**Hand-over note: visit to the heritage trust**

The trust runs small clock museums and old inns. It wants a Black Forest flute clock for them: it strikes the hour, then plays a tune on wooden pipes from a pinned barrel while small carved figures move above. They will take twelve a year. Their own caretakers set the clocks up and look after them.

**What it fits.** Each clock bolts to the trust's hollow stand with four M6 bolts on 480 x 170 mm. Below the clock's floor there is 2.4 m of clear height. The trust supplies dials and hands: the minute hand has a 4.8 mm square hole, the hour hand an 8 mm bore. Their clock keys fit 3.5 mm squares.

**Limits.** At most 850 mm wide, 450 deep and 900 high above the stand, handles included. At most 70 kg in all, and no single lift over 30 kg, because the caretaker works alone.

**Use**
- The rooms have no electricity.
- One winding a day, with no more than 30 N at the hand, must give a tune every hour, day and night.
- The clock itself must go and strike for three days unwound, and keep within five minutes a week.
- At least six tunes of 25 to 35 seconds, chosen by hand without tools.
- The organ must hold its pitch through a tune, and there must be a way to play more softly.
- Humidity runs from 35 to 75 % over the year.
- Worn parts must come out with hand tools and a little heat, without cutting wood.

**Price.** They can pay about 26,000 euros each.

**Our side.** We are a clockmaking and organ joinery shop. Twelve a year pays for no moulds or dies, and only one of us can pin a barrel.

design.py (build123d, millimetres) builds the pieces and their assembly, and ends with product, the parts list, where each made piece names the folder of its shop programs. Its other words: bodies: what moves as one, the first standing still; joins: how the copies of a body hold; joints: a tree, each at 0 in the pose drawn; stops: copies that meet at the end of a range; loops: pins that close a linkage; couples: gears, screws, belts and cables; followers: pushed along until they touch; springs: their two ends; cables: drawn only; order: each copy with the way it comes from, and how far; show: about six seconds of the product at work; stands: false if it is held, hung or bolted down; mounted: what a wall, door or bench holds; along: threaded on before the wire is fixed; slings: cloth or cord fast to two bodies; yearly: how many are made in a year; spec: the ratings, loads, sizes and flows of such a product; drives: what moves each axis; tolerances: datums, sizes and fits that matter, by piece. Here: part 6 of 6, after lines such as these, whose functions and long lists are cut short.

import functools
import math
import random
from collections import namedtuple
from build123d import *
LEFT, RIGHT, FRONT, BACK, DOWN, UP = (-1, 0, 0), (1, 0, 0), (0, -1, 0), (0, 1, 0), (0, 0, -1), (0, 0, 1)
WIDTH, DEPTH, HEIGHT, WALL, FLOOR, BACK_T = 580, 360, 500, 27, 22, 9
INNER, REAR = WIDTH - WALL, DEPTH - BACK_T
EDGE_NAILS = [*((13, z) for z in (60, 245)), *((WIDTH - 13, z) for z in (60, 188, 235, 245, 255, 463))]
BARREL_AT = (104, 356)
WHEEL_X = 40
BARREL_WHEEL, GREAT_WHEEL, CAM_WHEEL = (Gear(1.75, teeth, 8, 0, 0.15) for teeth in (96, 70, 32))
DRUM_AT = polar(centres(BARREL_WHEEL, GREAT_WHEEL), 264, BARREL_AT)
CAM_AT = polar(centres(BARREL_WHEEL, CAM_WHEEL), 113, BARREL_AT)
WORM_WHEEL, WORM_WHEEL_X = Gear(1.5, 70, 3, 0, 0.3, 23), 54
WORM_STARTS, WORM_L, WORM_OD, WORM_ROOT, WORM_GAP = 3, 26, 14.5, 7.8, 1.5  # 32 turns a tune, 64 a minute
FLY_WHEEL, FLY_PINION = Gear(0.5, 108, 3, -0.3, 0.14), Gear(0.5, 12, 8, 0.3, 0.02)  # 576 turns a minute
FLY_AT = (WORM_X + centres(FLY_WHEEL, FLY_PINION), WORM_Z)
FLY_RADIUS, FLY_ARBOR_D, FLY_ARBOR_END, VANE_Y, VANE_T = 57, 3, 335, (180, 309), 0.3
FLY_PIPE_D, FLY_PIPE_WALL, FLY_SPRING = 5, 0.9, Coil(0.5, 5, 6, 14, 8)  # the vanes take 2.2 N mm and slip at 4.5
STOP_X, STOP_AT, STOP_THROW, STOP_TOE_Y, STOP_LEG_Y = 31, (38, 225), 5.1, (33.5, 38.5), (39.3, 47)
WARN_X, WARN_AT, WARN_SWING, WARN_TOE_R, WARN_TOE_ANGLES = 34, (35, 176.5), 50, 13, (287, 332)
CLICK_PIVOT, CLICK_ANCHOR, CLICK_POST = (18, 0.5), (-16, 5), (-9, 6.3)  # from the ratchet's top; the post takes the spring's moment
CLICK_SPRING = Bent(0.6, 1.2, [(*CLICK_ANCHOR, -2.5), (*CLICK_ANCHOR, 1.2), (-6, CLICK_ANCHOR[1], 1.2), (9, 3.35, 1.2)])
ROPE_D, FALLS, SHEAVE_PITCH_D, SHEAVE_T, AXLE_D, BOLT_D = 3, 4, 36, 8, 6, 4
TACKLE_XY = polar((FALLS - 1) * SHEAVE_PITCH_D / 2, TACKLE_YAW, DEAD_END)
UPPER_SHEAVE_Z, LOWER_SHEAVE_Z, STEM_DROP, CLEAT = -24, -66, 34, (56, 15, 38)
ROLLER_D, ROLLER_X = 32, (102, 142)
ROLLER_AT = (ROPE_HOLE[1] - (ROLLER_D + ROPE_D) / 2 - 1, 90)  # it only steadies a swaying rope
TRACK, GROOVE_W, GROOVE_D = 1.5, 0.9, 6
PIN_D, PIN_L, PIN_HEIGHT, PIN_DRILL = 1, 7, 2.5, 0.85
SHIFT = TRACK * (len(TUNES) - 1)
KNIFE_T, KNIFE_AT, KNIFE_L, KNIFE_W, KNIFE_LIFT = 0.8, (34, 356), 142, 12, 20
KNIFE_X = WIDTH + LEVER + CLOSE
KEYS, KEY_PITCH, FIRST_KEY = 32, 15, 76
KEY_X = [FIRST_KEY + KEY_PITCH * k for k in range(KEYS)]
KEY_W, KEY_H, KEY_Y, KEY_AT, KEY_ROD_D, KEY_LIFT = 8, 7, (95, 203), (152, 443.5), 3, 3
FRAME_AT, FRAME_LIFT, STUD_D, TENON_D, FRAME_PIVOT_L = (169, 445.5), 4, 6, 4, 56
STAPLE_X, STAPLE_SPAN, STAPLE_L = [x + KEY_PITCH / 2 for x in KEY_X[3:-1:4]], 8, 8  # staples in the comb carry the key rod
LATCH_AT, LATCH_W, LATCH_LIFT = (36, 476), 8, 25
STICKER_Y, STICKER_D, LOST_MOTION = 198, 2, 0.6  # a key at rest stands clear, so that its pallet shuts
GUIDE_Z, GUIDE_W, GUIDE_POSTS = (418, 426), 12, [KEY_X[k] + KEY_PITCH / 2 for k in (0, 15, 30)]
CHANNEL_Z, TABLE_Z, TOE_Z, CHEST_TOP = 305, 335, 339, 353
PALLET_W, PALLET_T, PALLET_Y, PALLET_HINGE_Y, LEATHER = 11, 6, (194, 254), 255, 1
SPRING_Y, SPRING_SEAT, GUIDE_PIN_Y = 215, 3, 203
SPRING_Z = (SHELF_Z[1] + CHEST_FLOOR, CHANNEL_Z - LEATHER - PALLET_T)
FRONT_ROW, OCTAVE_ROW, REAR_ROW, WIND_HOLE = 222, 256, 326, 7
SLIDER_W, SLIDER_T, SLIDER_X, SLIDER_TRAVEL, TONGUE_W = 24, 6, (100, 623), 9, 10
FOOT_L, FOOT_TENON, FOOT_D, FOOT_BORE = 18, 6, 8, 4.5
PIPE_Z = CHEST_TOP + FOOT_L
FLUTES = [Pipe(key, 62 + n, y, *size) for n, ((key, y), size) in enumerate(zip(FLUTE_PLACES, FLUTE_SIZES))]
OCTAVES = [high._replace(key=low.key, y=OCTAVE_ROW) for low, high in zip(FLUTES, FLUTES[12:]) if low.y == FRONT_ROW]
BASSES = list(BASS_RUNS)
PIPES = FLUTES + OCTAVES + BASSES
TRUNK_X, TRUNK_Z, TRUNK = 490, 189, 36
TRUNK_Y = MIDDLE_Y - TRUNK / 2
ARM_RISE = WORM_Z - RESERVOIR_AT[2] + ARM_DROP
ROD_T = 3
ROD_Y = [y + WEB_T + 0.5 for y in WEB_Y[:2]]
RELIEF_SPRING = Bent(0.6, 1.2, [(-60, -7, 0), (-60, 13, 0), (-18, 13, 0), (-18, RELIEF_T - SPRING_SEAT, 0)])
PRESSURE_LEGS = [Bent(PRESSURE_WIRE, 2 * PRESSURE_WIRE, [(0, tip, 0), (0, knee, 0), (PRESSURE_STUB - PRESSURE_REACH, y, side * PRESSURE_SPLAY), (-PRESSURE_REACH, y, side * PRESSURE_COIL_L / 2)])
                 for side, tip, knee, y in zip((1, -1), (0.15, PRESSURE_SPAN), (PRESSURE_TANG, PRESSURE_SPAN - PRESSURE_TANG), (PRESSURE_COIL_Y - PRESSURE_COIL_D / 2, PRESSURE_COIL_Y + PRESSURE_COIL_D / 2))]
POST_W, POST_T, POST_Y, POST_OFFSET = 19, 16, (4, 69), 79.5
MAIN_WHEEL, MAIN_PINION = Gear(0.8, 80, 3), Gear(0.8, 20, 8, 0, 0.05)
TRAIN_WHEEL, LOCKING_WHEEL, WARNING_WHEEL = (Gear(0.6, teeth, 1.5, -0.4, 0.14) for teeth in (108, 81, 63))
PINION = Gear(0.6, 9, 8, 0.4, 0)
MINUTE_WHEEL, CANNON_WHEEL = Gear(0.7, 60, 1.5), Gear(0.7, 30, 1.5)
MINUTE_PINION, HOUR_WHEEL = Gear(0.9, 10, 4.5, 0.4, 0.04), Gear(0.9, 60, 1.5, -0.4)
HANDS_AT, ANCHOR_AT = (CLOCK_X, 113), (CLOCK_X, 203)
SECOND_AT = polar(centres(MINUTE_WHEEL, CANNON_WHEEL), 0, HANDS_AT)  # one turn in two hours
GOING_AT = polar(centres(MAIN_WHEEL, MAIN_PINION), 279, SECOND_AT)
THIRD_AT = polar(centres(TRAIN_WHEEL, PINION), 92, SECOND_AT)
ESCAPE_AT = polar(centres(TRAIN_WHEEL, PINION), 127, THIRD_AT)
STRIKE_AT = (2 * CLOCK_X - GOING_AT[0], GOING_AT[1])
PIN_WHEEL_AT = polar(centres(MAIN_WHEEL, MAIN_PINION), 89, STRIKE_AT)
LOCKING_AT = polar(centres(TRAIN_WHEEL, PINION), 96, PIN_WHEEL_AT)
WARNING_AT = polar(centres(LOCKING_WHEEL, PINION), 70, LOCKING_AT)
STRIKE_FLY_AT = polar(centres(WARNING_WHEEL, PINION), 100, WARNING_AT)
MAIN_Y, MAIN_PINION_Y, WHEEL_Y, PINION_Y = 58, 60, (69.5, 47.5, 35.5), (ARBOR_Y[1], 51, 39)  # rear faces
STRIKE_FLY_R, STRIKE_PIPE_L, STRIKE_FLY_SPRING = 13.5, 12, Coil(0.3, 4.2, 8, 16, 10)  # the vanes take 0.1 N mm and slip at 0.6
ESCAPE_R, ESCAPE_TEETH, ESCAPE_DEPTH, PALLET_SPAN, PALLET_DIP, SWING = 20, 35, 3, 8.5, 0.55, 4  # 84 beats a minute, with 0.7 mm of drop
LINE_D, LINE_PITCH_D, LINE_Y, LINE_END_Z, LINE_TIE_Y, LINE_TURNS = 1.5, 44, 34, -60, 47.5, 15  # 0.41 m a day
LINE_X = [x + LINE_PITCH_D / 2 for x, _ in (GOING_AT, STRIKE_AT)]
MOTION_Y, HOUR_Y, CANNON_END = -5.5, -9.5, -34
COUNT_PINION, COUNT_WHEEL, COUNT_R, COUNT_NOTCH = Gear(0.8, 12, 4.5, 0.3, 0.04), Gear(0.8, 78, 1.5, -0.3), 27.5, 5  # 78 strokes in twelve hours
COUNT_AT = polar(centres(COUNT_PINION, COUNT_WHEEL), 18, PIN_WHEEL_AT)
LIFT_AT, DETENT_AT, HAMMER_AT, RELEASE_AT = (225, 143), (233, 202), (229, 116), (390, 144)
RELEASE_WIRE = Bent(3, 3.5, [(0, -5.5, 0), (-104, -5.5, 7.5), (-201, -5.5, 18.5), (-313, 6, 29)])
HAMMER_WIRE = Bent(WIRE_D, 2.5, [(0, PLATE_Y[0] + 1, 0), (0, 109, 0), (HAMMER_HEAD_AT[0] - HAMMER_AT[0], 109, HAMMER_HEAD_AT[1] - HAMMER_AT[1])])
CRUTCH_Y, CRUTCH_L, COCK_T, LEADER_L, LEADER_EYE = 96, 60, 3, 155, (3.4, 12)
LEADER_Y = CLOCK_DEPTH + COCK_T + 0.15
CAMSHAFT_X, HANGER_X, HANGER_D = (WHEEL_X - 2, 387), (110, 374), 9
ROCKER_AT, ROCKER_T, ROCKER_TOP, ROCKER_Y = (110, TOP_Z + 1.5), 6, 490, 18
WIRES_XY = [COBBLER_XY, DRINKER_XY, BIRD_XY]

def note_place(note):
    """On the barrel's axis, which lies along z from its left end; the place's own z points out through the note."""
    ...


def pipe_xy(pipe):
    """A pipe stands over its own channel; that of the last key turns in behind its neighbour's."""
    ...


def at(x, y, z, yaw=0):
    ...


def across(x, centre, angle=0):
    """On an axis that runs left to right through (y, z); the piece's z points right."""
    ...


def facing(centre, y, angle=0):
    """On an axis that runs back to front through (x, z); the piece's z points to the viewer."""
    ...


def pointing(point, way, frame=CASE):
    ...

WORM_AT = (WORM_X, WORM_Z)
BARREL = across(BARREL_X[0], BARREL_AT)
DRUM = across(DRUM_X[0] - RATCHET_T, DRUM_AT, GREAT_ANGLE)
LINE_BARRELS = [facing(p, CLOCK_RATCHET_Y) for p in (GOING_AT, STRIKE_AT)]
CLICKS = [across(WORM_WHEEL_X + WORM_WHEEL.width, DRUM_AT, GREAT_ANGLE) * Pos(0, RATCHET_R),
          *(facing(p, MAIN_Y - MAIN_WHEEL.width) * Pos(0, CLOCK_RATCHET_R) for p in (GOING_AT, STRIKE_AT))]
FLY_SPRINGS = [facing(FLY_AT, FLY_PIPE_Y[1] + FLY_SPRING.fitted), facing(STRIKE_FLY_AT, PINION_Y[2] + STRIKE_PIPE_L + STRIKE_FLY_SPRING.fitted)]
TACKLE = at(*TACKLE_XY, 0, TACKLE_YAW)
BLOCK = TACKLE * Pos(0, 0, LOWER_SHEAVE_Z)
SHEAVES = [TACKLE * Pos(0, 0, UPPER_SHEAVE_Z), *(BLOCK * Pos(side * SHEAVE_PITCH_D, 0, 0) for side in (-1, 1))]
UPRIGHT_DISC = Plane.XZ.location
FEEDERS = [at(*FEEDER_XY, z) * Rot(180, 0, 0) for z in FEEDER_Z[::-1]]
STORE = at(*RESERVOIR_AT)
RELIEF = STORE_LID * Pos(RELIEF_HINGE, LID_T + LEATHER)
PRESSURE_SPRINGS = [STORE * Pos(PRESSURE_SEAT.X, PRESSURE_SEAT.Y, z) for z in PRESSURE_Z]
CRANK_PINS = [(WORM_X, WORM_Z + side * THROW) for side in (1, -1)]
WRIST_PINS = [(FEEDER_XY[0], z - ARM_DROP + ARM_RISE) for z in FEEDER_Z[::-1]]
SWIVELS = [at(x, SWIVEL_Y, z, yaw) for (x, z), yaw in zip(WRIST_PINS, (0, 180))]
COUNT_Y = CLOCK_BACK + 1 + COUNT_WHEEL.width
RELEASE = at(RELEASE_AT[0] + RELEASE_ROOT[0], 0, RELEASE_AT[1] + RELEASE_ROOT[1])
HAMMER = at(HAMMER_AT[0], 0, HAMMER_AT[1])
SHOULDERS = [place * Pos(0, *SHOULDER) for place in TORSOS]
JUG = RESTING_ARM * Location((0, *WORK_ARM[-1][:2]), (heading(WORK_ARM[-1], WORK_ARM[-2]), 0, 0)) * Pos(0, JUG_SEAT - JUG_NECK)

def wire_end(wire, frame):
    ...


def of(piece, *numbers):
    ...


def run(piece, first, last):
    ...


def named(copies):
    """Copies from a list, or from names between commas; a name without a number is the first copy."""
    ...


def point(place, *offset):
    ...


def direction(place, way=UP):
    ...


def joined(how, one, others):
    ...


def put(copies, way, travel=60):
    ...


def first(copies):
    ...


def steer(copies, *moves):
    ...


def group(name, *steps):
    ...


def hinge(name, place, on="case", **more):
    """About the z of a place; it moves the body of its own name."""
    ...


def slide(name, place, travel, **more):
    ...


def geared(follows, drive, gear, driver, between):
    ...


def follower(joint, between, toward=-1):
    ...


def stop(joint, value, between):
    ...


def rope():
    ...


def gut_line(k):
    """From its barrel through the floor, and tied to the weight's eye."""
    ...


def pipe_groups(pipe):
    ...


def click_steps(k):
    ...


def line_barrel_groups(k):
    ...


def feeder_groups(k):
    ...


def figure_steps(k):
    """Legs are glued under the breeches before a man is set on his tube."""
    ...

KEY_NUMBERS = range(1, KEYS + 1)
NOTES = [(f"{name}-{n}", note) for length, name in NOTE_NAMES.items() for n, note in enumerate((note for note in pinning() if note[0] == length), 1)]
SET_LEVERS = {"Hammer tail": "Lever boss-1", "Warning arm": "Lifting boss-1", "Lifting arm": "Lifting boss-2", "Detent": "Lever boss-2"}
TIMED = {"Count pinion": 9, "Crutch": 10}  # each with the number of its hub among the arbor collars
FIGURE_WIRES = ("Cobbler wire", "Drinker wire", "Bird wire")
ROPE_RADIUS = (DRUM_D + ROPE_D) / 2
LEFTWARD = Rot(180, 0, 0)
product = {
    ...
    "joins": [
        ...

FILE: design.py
        *([f"{lever}-1", boss, "solder"] for lever, boss in SET_LEVERS.items()), *joined("solder", "Locking cam", "Lifting boss-3"),
        *joined("solder", "Hammer wire", "Hammer ball-1, Lever collar-1, Lever collar-2"),
        *joined("solder", "Lifting wire", of("Lifting collar", 1, 2)), *joined("solder", "Trip wire", of("Lever collar", 3, 4)),
        *joined("solder", "Release plate", "Release arbor, Release wire"), *joined("solder", "Release arbor", of("Lever collar", 5, 6)), *joined("solder", "Release ball", "Release wire, Trigger pin"),
        *joined("solder", "Guide disc", "Figure cam-2"), *joined("solder", "Shaft hanger-2", "Hanger brace"),
        *joined("glue", "Top board", of("Shaft hanger", 1, 2)), *joined("glue", "Top board", run("Rocker pin", 1, 3)),
        *joined("glue", "Niche floor", ["Short tube", "Crag", "Tree trunk", *run("Stool leg", 1, 4),
                                        *(copy for piece in ("Long tube", "Niche wing", "Niche stile", "Cradle beam", "Cradle rail") for copy in of(piece, 1, 2))]),
        *joined("glue", "Niche back", "Niche roof, Back braid"), *joined("glue", "Stool seat", ["Short tube", "Breeches-1", *run("Stool leg", 1, 4)]),
        *joined("glue", "Cask", "Cradle beam-1, Cradle beam-2, Long tube-1, Cask tap"), *joined("glue", "Tree", "Tree trunk"),
        *joined("glue", "Short tube", "Breeches-1, Torso-1"), *joined("glue", "Long tube-1", "Breeches-2, Torso-2"),
        *([f"{a}-{k}", f"{b}-{k}", "glue"] for k in (1, 2) for a, b in (
            ("Niche stile", "Stile braid"), ("Niche wing", "Wing braid"), ("Cradle rail", "Mug"), ("Torso", "Breeches"), ("Torso", "Back panel"), ("Torso", "Head"), ("Head", "Cap"))),
        *(join for k in (1, 2, 3, 4) for join in joined("glue", of("Shin", k), f"Shoe-{k}, Breeches-{(k + 1) // 2}")),
        *joined("press", "Shoulder axle", "Shoulder lever-1"), *joined("press", "Shoulder pin", "Shoulder lever-2"), *joined("glue", "Shoulder axle", of("Working arm", 1, 2)),
        *joined("glue", "Shoulder peg", "Torso-2, Working arm-3"), *joined("glue", "Drinking arm", "Shoulder pin, Mug-3"), *joined("glue", "Bird", "Bird wire"),
        *joined("glue", "Working arm-3", "Jug"),
    ],
    "joints": [
        hinge("stop lever", across(STOP_X, STOP_AT), range=[0, STOP_THROW]),
        hinge("warning lever", across(WARN_X, WARN_AT) * LEFTWARD, range=[0, WARN_SWING]),
        hinge("barrel wheel", across(WALL / 2, BARREL_AT)),
        hinge("tune knife", across(KNIFE_X, KNIFE_AT), range=[0, KNIFE_LIFT], holds_by="hand"),
        slide("tune shift", BARREL, [0, SHIFT], on="barrel wheel", moves="barrel", after={"tune knife": KNIFE_LIFT}),
        hinge("great wheel", across(WHEEL_X, DRUM_AT)),
        hinge("drum", across(WHEEL_X, DRUM_AT), "great wheel", holds_by=named("Click-1, Drum ratchet")),
        *(hinge(f"click {k}", CLICKS[k - 1] * Pos(*CLICK_PIVOT, 1) * LEFTWARD, on, range=[0, 10]) for k, on in enumerate(("great wheel", "going wheel", "strike wheel"), 1)),
        hinge("worm", facing(WORM_AT, DRUM_AT[0])),
        hinge("fly", facing(FLY_AT, VANE_Y[0])),
        hinge("vanes", facing(FLY_AT, VANE_Y[0]), "fly", holds_by=named("Fly spring, Fly pipe")),
        *(hinge(f"feeder {k}", FEEDERS[k - 1], range=[-3.5, 5], flexes=f"Feeder hinge-{k}") for k in (1, 2)),
        *(hinge(f"swivel {k}", SWIVELS[k - 1] * Pos(0, 0, -ARM_RISE), f"feeder {k}", range=[-6, 6]) for k in (1, 2)),
        *(hinge(f"pump rod {k}", facing(WRIST_PINS[k - 1], ROD_Y[k - 1] + ROD_T / 2), f"swivel {k}", range=[-5, 5]) for k in (1, 2)),
        hinge("reservoir", STORE, range=[-5, 1], flexes="Reservoir hinge-1", holds_by="load"),
        hinge("relief", RELIEF * LEFTWARD, "reservoir", range=[0, 6], flexes="Valve flap-5"),
        hinge("rope roller", across(ROLLER_X[0], ROLLER_AT)),
        slide("music weight", pointing((*TACKLE_XY, UPPER_SHEAVE_Z + SHEAVE_PITCH_D / 2), DOWN), [0, 1850], type="cord"),
        *(slide(f"clock weight {k}", pointing((x, LINE_Y, 0), DOWN), [0, 1800], type="cord") for k, x in enumerate(LINE_X, 1)),
        *(hinge(f"sheave {k}", SHEAVES[k - 1] * UPRIGHT_DISC, on) for k, on in enumerate(("case", "music weight", "music weight"), 1)),
        hinge("frame latch", across(WIDTH + 1, LATCH_AT), range=[0, LATCH_LIFT], holds_by=named("Wave washer-1, Frame latch")),
        hinge("key frame", across(WIDTH / 2, FRAME_AT) * LEFTWARD, range=[0, FRAME_LIFT], after={"frame latch": LATCH_LIFT}, holds_by="hand"),
        *(hinge(f"key {k}", across(x, KEY_AT) * LEFTWARD, "key frame", range=[0, KEY_LIFT]) for k, x in enumerate(KEY_X, 1)),
        *(slide(f"sticker {k}", pointing((x, STICKER_Y, GUIDE_Z[0]), DOWN), [0, 2.5]) for k, x in enumerate(KEY_X, 1)),
        *(hinge(f"pallet {k}", across(x, (PALLET_HINGE_Y, CHANNEL_Z - LEATHER)), range=[0, 3], flexes=f"Pallet leather-{k}") for k, x in enumerate(KEY_X, 1)),
        slide("register", across(INNER, (OCTAVE_ROW, TOE_Z + SLIDER_T / 2)), [0, SLIDER_TRAVEL]),
        hinge("pendulum", facing(ANCHOR_AT, LEADER_Y), range=[-SWING, SWING], holds_by="load"),
        hinge("anchor", facing(ANCHOR_AT, WHEEL_Y[2]), range=[-SWING, SWING]),
        *(hinge(name, facing(p, WHEEL_Y[1])) for name, p in (
            ("escape wheel", ESCAPE_AT), ("third wheel", THIRD_AT), ("second wheel", SECOND_AT), ("going wheel", GOING_AT), ("strike wheel", STRIKE_AT),
            ("pin wheel", PIN_WHEEL_AT), ("locking wheel", LOCKING_AT), ("warning wheel", WARNING_AT), ("strike fly", STRIKE_FLY_AT))),
        *(hinge(f"line barrel {k}", LINE_BARRELS[k - 1], on, holds_by=[f"Click-{k + 1}", f"Clock ratchet-{k}"]) for k, on in enumerate(("going wheel", "strike wheel"), 1)),
        hinge("minute wheel", facing(SECOND_AT, MOTION_Y), "second wheel", holds_by=named("Wave washer-2, Minute pinion")),
        hinge("strike vanes", facing(STRIKE_FLY_AT, WHEEL_Y[1]), "strike fly", holds_by=named("Strike fly spring, Strike fly pipe")),
        hinge("cannon", facing(HANDS_AT, MOTION_Y)),
        hinge("hour wheel", facing(HANDS_AT, HOUR_Y)),
        hinge("count wheel", facing(COUNT_AT, COUNT_Y)),

        hinge("hammer", facing(HAMMER_AT, POST_Y[1]) * LEFTWARD, range=[0, 25]),
        *(hinge(name, facing(p, POST_Y[1]), range=[0, 8]) for name, p in (("lifting piece", LIFT_AT), ("detent", DETENT_AT))),
        hinge("release lever", facing(RELEASE_AT, POST_Y[1]) * LEFTWARD, range=[0, 5]),
        hinge("camshaft", across(HANGER_X[0], CAM_AT)),
        *(hinge(f"rocker {k}", across(x, ROCKER_AT) * LEFTWARD, range=[-2.5, 2.5]) for k, (x, _) in enumerate(WIRES_XY, 1)),
        *(slide(name.lower(), at(*p, HEIGHT), [-3.5, 3.5]) for name, p in zip(FIGURE_WIRES, WIRES_XY)),
        *(hinge(name, pointing((0, 0, 0), LEFT, place), range=[-28, 28]) for name, place in zip(("cobbler arms", "drinker arm"), SHOULDERS)),
    ],
    # No motor and no controller: falling weights give 1.9 N m at the drum and 0.67 N m at each line barrel.
    "drives": [],
    "stops": [
        stop("stop lever", 0, "Stop lever, Stop cam"), stop("stop lever", STOP_THROW, "Stop lever, Shaft bracket"),
        stop("tune knife", 0, "Tune knife, Barrel arbor"), stop("tune knife", KNIFE_LIFT, "Tune knife, Guard spacer-2"),
        stop("tune shift", 0, "Barrel end-1, Barrel hub"), stop("tune shift", SHIFT, "Barrel end-2, Arbor bush-2"),
        stop("frame latch", 0, "Frame latch, Lift knob"), stop("frame latch", LATCH_LIFT, "Frame latch, Banking nail-2"),
        stop("key frame", 0, "Lift knob, Right side"), stop("key frame", FRAME_LIFT, "Lift knob, Right lid side"),
        stop("register", 0, "Register slider, Toe board"), stop("register", SLIDER_TRAVEL, "Register slider, Right side"),
    ],
    "loops": [
        *({"between": [f"pump rod {k}", "worm"], "at": point(facing(CRANK_PINS[k - 1], ROD_Y[k - 1] + ROD_T / 2)), "axis": BACK} for k in (1, 2)),
        {"between": ["pendulum", "anchor"], "type": "slot", "at": point(facing(ANCHOR_AT, LEADER_Y + 1), 0, -CRUTCH_L), "axis": BACK, "along": UP},
    ],
    "couples": [
        geared("great wheel", "barrel wheel", GREAT_WHEEL, BARREL_WHEEL, "Great wheel, Barrel wheel"),
        geared("camshaft", "barrel wheel", CAM_WHEEL, BARREL_WHEEL, "Cam wheel, Barrel wheel"),
        {"follows": "worm", "drive": "great wheel", "ratio": WORM_WHEEL.teeth / WORM_STARTS, "between": named("Worm, Worm wheel")},
        geared("fly", "worm", FLY_PINION, FLY_WHEEL, "Fly pinion, Fly wheel"),
        {"follows": "music weight", "drive": "great wheel", "ratio": -math.radians(ROPE_RADIUS) / FALLS, "drum": "Drum-1"},
        geared("third wheel", "escape wheel", TRAIN_WHEEL, PINION, "Train wheel-2, Pinion-2"),
        geared("second wheel", "third wheel", TRAIN_WHEEL, PINION, "Train wheel-1, Pinion-1"),
        geared("going wheel", "second wheel", MAIN_WHEEL, MAIN_PINION, "Main wheel-1, Main pinion-1"),
        geared("cannon", "minute wheel", CANNON_WHEEL, MINUTE_WHEEL, "Cannon wheel, Minute wheel"),
        geared("hour wheel", "minute wheel", HOUR_WHEEL, MINUTE_PINION, "Hour wheel, Minute pinion"),
        geared("strike wheel", "pin wheel", MAIN_WHEEL, MAIN_PINION, "Main wheel-2, Main pinion-2"),
        geared("locking wheel", "pin wheel", PINION, TRAIN_WHEEL, "Pinion-3, Pin wheel"),
        geared("warning wheel", "locking wheel", PINION, LOCKING_WHEEL, "Pinion-4, Locking wheel"),
        geared("strike fly", "warning wheel", PINION, WARNING_WHEEL, "Pinion-5, Warning wheel"),
        geared("count wheel", "pin wheel", COUNT_WHEEL, COUNT_PINION, "Count wheel, Count pinion"),
        *({"follows": f"clock weight {k}", "drive": drive, "ratio": -math.radians(LINE_PITCH_D / 2), "drum": f"Line barrel-{k}"}
          for k, drive in enumerate(("going wheel", "strike wheel"), 1)),
    ],
    "followers": [
        *(follower(f"key {k}", of("Key tip", k) + [copy for copy, note in NOTES if note[1:3] == (k - 1, 0)]) for k in KEY_NUMBERS),
        *(follower(f"sticker {k}", f"Sticker-{k}, Key-{k}") for k in KEY_NUMBERS),
        *(follower(f"pallet {k}", f"Pallet-{k}, Sticker-{k}") for k in KEY_NUMBERS),
        follower("relief", "Relief pallet, Relief screw"),
        *(follower(f"click {k}", [f"Click-{k}", copy]) for k, copy in enumerate(named("Drum ratchet, Clock ratchet-1, Clock ratchet-2"), 1)),
        {**follower("escape wheel", "Escape wheel, Anchor", 1), "runs_on": 360 / ESCAPE_TEETH},
        follower("hammer", ["Hammer tail", *run("Wheel pin", 1, 12)]),
        follower("lifting piece", "Lifting wire, Wheel pin-16"),
        follower("detent", "Detent, Locking cam, Count disc, Lifting arm"),
        follower("release lever", "Release plate, Wheel pin-14, Wheel pin-15"),
        follower("warning lever", "Warning lever, Trigger pin"),
        follower("stop lever", "Stop lever, Stop cam, Lifting pin, Stop arm"),
        *(follower(f"rocker {k}", f"Rocker-{k}, Figure cam-{k}") for k in (1, 2, 3)),
        *(follower(name.lower(), f"{name}, Rocker-{k}") for k, name in enumerate(FIGURE_WIRES, 1)),
        follower("cobbler arms", "Shoulder lever-1, Cobbler wire"),
        follower("drinker arm", "Shoulder lever-2, Drinker wire"),
    ],
    "slings": [["Feeder gusset-1", "case", "feeder 1"], ["Feeder gusset-2", "case", "feeder 2"], ["Reservoir gusset-1", "case", "reservoir"]],
    "springs": [
        *({"copy": copy, "from": [on, point(place)], "to": [vanes, point(place, 0, 0, spring.fitted)]} for copy, on, vanes, spring, place in zip(
            named("Fly spring, Strike fly spring"), ("fly", "strike fly"), ("vanes", "strike vanes"), (FLY_SPRING, STRIKE_FLY_SPRING), FLY_SPRINGS)),
        {"copy": "Relief spring-1", "from": ["reservoir", point(RELIEF, *RELIEF_SPRING.points[0])], "to": ["relief", point(RELIEF, *RELIEF_SPRING.points[-1])]},
        *({"copy": f"Pallet spring-{k}", "from": ["case", point(at(x, SPRING_Y, SPRING_Z[0] - SPRING_SEAT))],
           "to": [f"pallet {k}", point(at(x, SPRING_Y, SPRING_Z[1] + SPRING_SEAT))]} for k, x in enumerate(KEY_X, 1)),
        *({"copy": f"Pressure spring-{k}", "from": ["case", point(place, *PRESSURE_LEGS[1].points[0])],
           "to": ["reservoir", point(place, *PRESSURE_LEGS[0].points[0])]} for k, place in enumerate(PRESSURE_SPRINGS, 1)),
        *({"copy": f"Click spring-{k}", "from": [on, point(CLICKS[k - 1], *CLICK_SPRING.points[0])],
           "to": [f"click {k}", point(CLICKS[k - 1], *CLICK_SPRING.points[-1])]} for k, on in enumerate(("great wheel", "going wheel", "strike wheel"), 1)),
    ],
    # Nothing is electric. The rope carries 25 kg in four falls, and each gut line 3.1 kg.
    "cables": [
        {"d": ROPE_D, "finish": "#b89468 fabric", "through": rope()},
        *({"d": LINE_D, "finish": "#c8b078 fabric", "through": gut_line(k)} for k in (1, 2)),
    ],
    "order": [
        group("second wheel", first("Minute arbor"), put("Collet-1", BACK), put("Train wheel-1", FRONT, 100), put("Main pinion-1", FRONT, 100)),
        group("pin wheel", first("Long arbor-1"), put("Collet-4", BACK), put("Pin wheel", FRONT, 80), put(run("Wheel pin", 1, 12), FRONT), put("Main pinion-2", FRONT)),
        group("third wheel", first("Train arbor-1"), put("Pinion-1", BACK), put("Collet-2", FRONT), put("Train wheel-2", FRONT)),
        group("escape wheel", first("Train arbor-2"), put("Pinion-2", BACK), put("Collet-3", FRONT), put("Escape wheel", FRONT)),
        group("locking wheel", first("Long arbor-2"), put("Pinion-3", BACK), put("Collet-5", FRONT), put("Locking wheel", FRONT)),
        group("warning wheel", first("Train arbor-3"), put("Pinion-4", BACK), put("Collet-6", FRONT), put("Warning wheel", FRONT), put("Wheel pin-13", FRONT)),
        group("strike vanes", first("Strike fly pipe"), put("Strike fly-1", UP), put("Strike fly-2", DOWN)),
        group("strike fly", first("Train arbor-4"), *(put(copy, BACK) for copy in ("Pinion-5", "@strike vanes", "Strike fly spring", "Arbor collar-8")), put("Collar screw-8", RIGHT)),
        group("anchor", first("Long arbor-3"), put("Anchor", FRONT), put("Arbor collar-4", BACK), put("Collar screw-4", RIGHT)),
        *(group(piece.lower(), first(piece), put(of("Arbor collar", k), UP)) for piece, k in TIMED.items()),
        group("locking cam", first("Locking cam"), put("Lifting boss-3", BACK)),
        group("pinned crutch", first("@crutch"), put("Crutch pin", BACK)),
        group("cock", first("Pendulum cock"), put("Pendulum leader", BACK), put("Pendulum stud", BACK)),
        *line_barrel_groups(1), *line_barrel_groups(2),
        *(group(lever.lower(), first(lever), put(boss, FRONT if k < 3 else BACK)) for k, (lever, boss) in enumerate(SET_LEVERS.items(), 1)),
        group("release arm", first("Release arbor"), put("Release plate", FRONT), put("Release wire", FRONT),
              *(put(copy, direction(wire_end(RELEASE_WIRE, RELEASE))) for copy in ("Release ball", "Trigger pin"))),
        group("release lever", first("@release arm"), put("Right post-1", BACK, 100), put("Lever collar-5", BACK), put("Right post-2", BACK), put("Lever collar-6", BACK)),
        group("front plate", first("Front plate"), put([*run("Pivot bush", 1, 7), "Train bush-1", *of("Winding bush", 1, 2)], BACK), put("Hand stud", FRONT)),
        group("cannon", first("Cannon pipe"), put("Cannon wheel", BACK), put("Wheel pin-16", BACK)),
        group("minute wheel", first("Minute wheel"), put("Minute disc", FRONT), put("Minute pinion", FRONT), put(of("Wheel pin", 14, 15), BACK)),
        group("hour wheel", first("Hour pipe"), put("Hour wheel", FRONT)),
        group("count wheel", first("Count wheel"), put("Count disc", BACK)),
        group("movement", first("Clock bottom"), put("Back plate", UP), put(of("Clock screw", 7, 8), DOWN),
              put(run("Pivot bush", 8, 12) + run("Train bush", 2, 4) + of("Winding bush", 3, 4), FRONT),
              *(put("@" + name, FRONT, 110) for name in ("second wheel", "pin wheel", "third wheel", "locking wheel", "escape wheel", "strike fly", "warning wheel", "anchor", "line barrel 1", "line barrel 2")),
              put("Arbor collar-1", FRONT), put("Collar screw-1", RIGHT), put("@front plate", FRONT), put("@release lever", RIGHT), put(of("Left post", 1, 2), UP),
              steer("@warning arm", (0, 0, -12), (-90, 0, 0)), put("@hammer tail", LEFT), put("Lever collar-1, Lifting collar-1, Lever collar-3", LEFT), put("Lifting wire, Trip wire", FRONT, 100),
              put("Lever collar-2, Lifting collar-2, Lever collar-4", BACK), put("Hammer wire", BACK, 110), put("Hammer ball-1", direction(wire_end(HAMMER_WIRE, HAMMER))),
              put(run("Clock screw", 1, 6), DOWN), put("Clock top", UP), put(run("Clock screw", 9, 16), UP),
              *(put(copy, BACK) for copy in ("@count pinion", "Count sleeve", "@count wheel", "Count screw", "@locking cam", "@lifting arm", "@detent", "@pinned crutch", "@cock", "Cock screw-1, Cock screw-2")),
              *(put(copy, FRONT) for copy in ("Arbor collar-2", "@cannon", "@minute wheel", "Wave washer-2", "Arbor collar-3", "@hour wheel", "Hand collar", "Arbor collar-5")),
              put(of("Collar screw", 2, 3, 5, 9, 10), RIGHT, 10), put(run("Set screw", 12, 15), LEFT), put("Set screw-16", LEFT, 10), put("Rest nail, Banking nail", FRONT)),
        group("pendulum", first("Pendulum rod"), put("Pendulum bob", DOWN, 90), put("Rating nut", DOWN)),
        group("upright", first("Upright"), put("Anchor bar, Belaying pin, Guard rod", LEFT), put("Guard knob", RIGHT)),
        group("bearing bar", first("Bearing bar"), put("Arbor bush-1, Roller stud", LEFT), *(put(copy, LEFT, 70) for copy in ("Set collar-6", "Rope roller", "Set collar-5")), put(of("Set screw", 5, 6), BACK)),
        group("great wheel", first("Great wheel hub"), put("Great wheel", LEFT), put("Worm wheel", RIGHT), put(of("Cross pin", 1, 2), LEFT), *click_steps(1)),
        group("drum", first("Drum"), put("Drum ratchet", LEFT), put(run("Ratchet screw", 1, 3), LEFT), put("Drum arbor", LEFT, 160), put("Drum pin", direction(DRUM, RIGHT), 70), put("@great wheel", LEFT, 100)),
        group("stop arm", first("Stop arm"), put("Set collar-1", BACK)),
        group("worm", first("Worm shaft"), put("Worm", FRONT, 90), put("Shaft bracket-1", FRONT), put("@stop arm", FRONT),
              *(put(copy, BACK) for copy in named("Shaft bracket-2, Outer web-1, Crank pin-1, Pump rod-1, Middle web, Crank pin-2, Pump rod-2, Outer web-2, Fly shaft, Fly bracket, Fly wheel")),
              put("Set screw-1", DOWN)),
        *feeder_groups(1), *feeder_groups(2),
        group("bellows", first("Middle board"), put("@feeder 1", FRONT), put("@feeder 2", FRONT), put("Wind trunk", FRONT), put("Trunk gasket", UP),
              put("Reservoir base", BACK), put(of("Valve flap", 3, 4), BACK), put("Reservoir lid", BACK), put("Reservoir hinge", UP, 220), put("Reservoir gusset", RIGHT, 300),
              put(of("Reservoir rib", 1, 2), DOWN), put(of("Reservoir rib", 3, 4), UP),
              *(put(copy, direction(RELIEF, BACK)) for copy in named("Valve flap-5, Relief pallet, Relief spring"))),
        group("chest", first("Channel board"), *(put(run(piece, 1, KEYS), DOWN) for piece in ("Pallet leather", "Pallet", "Guide nail", "Pallet spring")),
              put("Pallet box", DOWN), put("Shelf", DOWN), put(run("Chest screw", 1, 3), DOWN), put("Bung gasket", FRONT), put("Bung", FRONT), put(run("Bung screw", 1, 8), FRONT),
              put("Table", UP), put("Register slider", UP), put("Toe board", UP), put(run("Toe screw", 1, 8), UP),
              put(run("Guide post", 1, 3), UP), put("Sticker guide", UP), put(run("Sticker", 1, KEYS), UP, 140), put(run("Rack post", 1, 4), UP), put("Pipe rack", UP)),
        group("stop lever", first("Stop lever"), put("Stop boss-1", LEFT)),
        group("warning lever", first("Warning lever"), put("Stop boss-2, Lifting pin", LEFT), put("Fork wire", RIGHT)),
        group("barrel wheel", first("Barrel hub"), put("Stop cam", LEFT), put("Barrel wheel", RIGHT), put("Drive pin", RIGHT)),
        group("left side", first("Left side"), put("Wall bush-1, Wall bush-2, Stop lever sleeve-1, Stop lever sleeve-2, Pivot bracket", RIGHT), put(of("Bracket screw", 11, 12), LEFT),
              put("@stop lever", RIGHT), put("@warning lever", RIGHT), put(of("Stop screw", 1, 2), RIGHT), put("@barrel wheel", RIGHT), put("Hub clip", FRONT)),
        group("barrel", first("Barrel"), put("Barrel end-1", LEFT), put("Guard rim", LEFT), put("Barrel end-2", RIGHT), put("Barrel arbor", RIGHT, 520),
              *(put(copy, direction(BARREL * note_place(note)), PIN_L + 3) for copy, note in NOTES)),
        group("cover", first("Cover plug"), put("Arbor bush-2", LEFT), put("Cover plate", RIGHT), put([*run("Cover screw", 1, 3), "Cover knob"], RIGHT)),
        group("knife", first("Tune knife"), put("Knife knob", RIGHT)),
        group("key frame", first("Key bar"), put(["Key felt", *run("Rod staple", 1, len(STAPLE_X))], DOWN), put(run("Key", 1, KEYS), DOWN), put(run("Key tip", 1, KEYS), DOWN), put("Key rod", LEFT, 500),
              put("Left key cheek", LEFT), put(of("Cheek screw", 1, 2), LEFT), put("Right key cheek", RIGHT), put("Cheek screw-3, Cheek screw-4, Lift knob", RIGHT)),
        *(step for pipe in PIPES for step in pipe_groups(pipe)),
        group("cam wheel", first("Cam wheel"), put("Set collar-2", RIGHT)), group("hanger", first("Shaft hanger-2"), put("Hanger brace", RIGHT)),
        group("cam 1", first("Figure cam-1"), put("Set collar-7", LEFT)), group("cam 3", first("Figure cam-3"), put("Set collar-9", LEFT)),
        group("cam 2", first("Figure cam-2"), put("Guide disc", RIGHT), put("Set collar-8", RIGHT)),
        group("camshaft", first("Camshaft"), put("Shaft hanger-1", LEFT, 90), put("@cam wheel", LEFT),
              *(put(copy, RIGHT, 190) for copy in named("@cam 1, @cam 2, @cam 3, Set collar-3, @hanger, Set collar-4")), put(of("Set screw", 2, 3, 4, 7, 8, 9), DOWN)),
        *(group(f"rocker {k}", first(of("Rocker", k)), put(of("Rocker pin", k), LEFT)) for k in (1, 2, 3)),
        group("lid", first("Top board"), *(put(f"@rocker {k}", DOWN) for k in (1, 2, 3)), put("@camshaft", DOWN),
              put(run("Dowel", 7, 9), LEFT), put("Left lid side", LEFT), put(run("Dowel", 10, 12), RIGHT), put("Right lid side", RIGHT)),
        *(group(f"legs {k}", first(of("Breeches", k)), put(of("Shin", 2 * k - 1, 2 * k), DOWN), put(of("Shoe", 2 * k - 1, 2 * k), DOWN)) for k in (1, 2)),
        group("body 1", first("Torso-1"), put("Shoulder lever-1", RIGHT), put("Shoulder axle", FRONT), put("Working arm-1", BACK), put("Working arm-2", FRONT),
              put("Back panel-1", RIGHT), put("Head-1", UP), put("Cap-1", UP)),
        group("body 2", first("Torso-2"), put("Shoulder lever-2", BACK), put("Shoulder pin", LEFT), put("Drinking arm", LEFT), put("Mug-3", UP), put("Shoulder peg", RIGHT),
              put("Working arm-3", RIGHT), put("Jug", direction(JUG, FRONT)), put("Back panel-2", BACK), put("Head-2", UP), put("Cap-2", UP)),
        group("niche", first("Niche floor"), put(["Short tube", "Long tube-1", "Long tube-2", "Tree trunk", *run("Stool leg", 1, 4), *of("Cradle beam", 1, 2)], UP),
              put("Stool seat, Cask, Tree", UP, 100), put("Cask tap", FRONT), put(of("Cradle rail", 1, 2), FRONT, 70), put(of("Mug", 1, 2), UP), *figure_steps(1), *figure_steps(2),
              put("Crag", UP, 140), put(FIGURE_WIRES, DOWN, 170), put("Bird", UP), put("Niche back", UP), put(run("Niche wall screw", 1, 3), DOWN), put("Back braid", UP),
              put(of("Niche wing", 1, 2), UP), put(of("Wing braid", 1, 2), UP), put(of("Niche stile", 1, 2), FRONT), put(of("Stile braid", 1, 2), FRONT)),
        group("vanes", first("Fly pipe"), put("Fly vane-1", RIGHT), put("Fly vane-2", LEFT)),
        group("fly", first("Fly arbor"), put("Fly pinion", FRONT), *(put(copy, BACK, 170) for copy in named("@vanes, Fly spring, Arbor collar-7, Fly bracket-2, Arbor collar-6")),
              put(of("Collar screw", 6, 7), RIGHT)),
        group("crank", first("Crank arm"), put("Crank socket", RIGHT), put("Crank handle", LEFT)),
        group("music weight", first("Block cheek-1"), *(put(copies, direction(BLOCK, FRONT)) for copies in (
            "Block pin, Sheave sleeve-1, Sheave sleeve-2", "Rope sheave-2, Rope sheave-3, Weight stem", "Block cheek-2", of("Block screw", 1, 2))),
              put(of("Block nut", 1, 2), direction(BLOCK, BACK)), put("Music weight", DOWN)),
        *(group(f"clock weight {k}", first(of("Clock weight", k)), put(of("Weight stem", k + 1), UP)) for k in (1, 2)),

        first("Floor"), put(of("Sheave cleat", 1, 2), DOWN), put(run("Cleat screw", 1, 4), UP), put("Rope sheave-1", DOWN), put("Cleat axle", direction(TACKLE, FRONT)),
        put("@movement", UP), put(of("Clock screw", 17, 18), DOWN),
        put("Bell stand", UP), put("Bell nut-1", FRONT, 20), put("Bell", FRONT, 30), put("Bell nut-2", FRONT, 20),
        put("@bearing bar", FRONT, 70), put("@upright", LEFT, 70), put(of("Iron screw", 1, 2), DOWN),
        put("@drum", LEFT, 210), steer("@worm", (0, 0, -20), (0, 250, 0)),
        steer("@bellows", (20, 0, 0), (0, 230, 0)), put(run("Middle screw", 1, 3), DOWN),
        *(put(copy, way, 16) for k, way in ((1, FRONT), (2, BACK)) for copy in (f"Wrist pin-{k}", f"Lever collar-{k + 6}")),
        put("@chest", UP), put("Bar screw, Barrel runner-1, Barrel runner-2", UP), put("Rail", FRONT), put("Iron screw-3", UP),
        put(run("Dowel", 1, 3), LEFT), put("@left side", LEFT, 100), put("Thrust bracket", FRONT), put("@fly", BACK, 210), put(run("Bracket screw", 1, 10), LEFT),
        put(run("Dowel", 4, 6), RIGHT), put("Right side", RIGHT, 100),
        put("@barrel", RIGHT, 560),
        put("@cover", RIGHT), put(of("Cover screw", 4, 5), RIGHT), put("Cover cleat", RIGHT), put(of("Cover screw", 6, 7), RIGHT),
        steer("@knife", (0, 0, 16), (40, 0, 0)), put("Knife sleeve, Guard spacer-1, Guard spacer-2", RIGHT), put("Knife guard", RIGHT), put([*run("Lever screw", 1, 3), "Tune knob"], RIGHT), put("Set screw-11", BACK),
        put("@key frame", UP), put("Frame pivot", RIGHT), put("Sliding pivot", LEFT), put("Set screw-10", UP), *(put(f"@pipe {PIPES.index(pipe) + 1}", UP) for pipe in FLUTES + OCTAVES + BASSES[::-1]),
        put(run("Dowel", 13, 16), UP), put("@lid", UP),
        put("Wave washer-1", RIGHT), put("Frame latch", UP), put("Lever screw-4, Banking nail-2", RIGHT),
        put("@niche", UP), put(of("Niche screw", 1, 2), UP), put("Niche roof", UP),
        put(of("Pressure spring", 1, 2), BACK), put("Spring rail", BACK), put(["Relief screw", *run("Back screw", 9, 12), *of("Spring nail", 1, 2)], BACK),
        put("Back board", BACK), put(run("Back screw", 1, 8), BACK), put(run("Edge nail", 1, len(EDGE_NAILS)), FRONT),
        put("@crank", LEFT), put("Socket pin", direction(DRUM, RIGHT)),
        put("@music weight", FRONT, 200), put("@clock weight 1", FRONT), put("@clock weight 2", FRONT), steer("@pendulum", (0, 0, 6), (0, 10, 0), (0, 0, -80)),
    ],
    "show": [
        {"move": {"minute wheel": 80, "pendulum": SWING}, "seconds": 0.8},
        {"move": {"minute wheel": 86, "barrel wheel": 0.9, "pendulum": 0}, "seconds": 0.3},
        {"move": {"pin wheel": 60, "pendulum": -SWING}, "seconds": 0.6, "steady": True},
        {"move": {"minute wheel": 100, "pendulum": 0}, "seconds": 0.3},
        *({"move": {"barrel wheel": 60 * k, "pendulum": -SWING * (-1) ** k, "reservoir": -(-1) ** k}, "seconds": 0.9, "steady": True} for k in (1, 2, 3)),
        {"move": {"register": SLIDER_TRAVEL, "reservoir": -1, "frame latch": LATCH_LIFT, "tune knife": KNIFE_LIFT, "pendulum": 0}, "seconds": 0.4},
        {"move": {"key frame": FRAME_LIFT, "pendulum": -SWING}, "seconds": 0.4},
        {"move": {"tune shift": 4 * TRACK, "pendulum": 0}, "seconds": 0.4},
    ],
    "tolerances": {"together": [["Great wheel", "Great wheel hub"], ["Worm wheel", "Great wheel hub"], ["Great wheel", "Worm wheel"]]},
    "spec": {"grams": 53000,
             "flows": [{"of": "air", "bar": 0.0042, "in": point(at(TRUNK_X, TRUNK_Y, TRUNK_Z)), "out": point(at(*pipe_xy(FLUTES[0]), PIPE_Z)),
                        "open": {f"pallet {FLUTES[0].key + 1}": 1.4}, "shut": {f"pallet {FLUTES[0].key + 1}": 0}, "bore": FOOT_BORE}]},
}
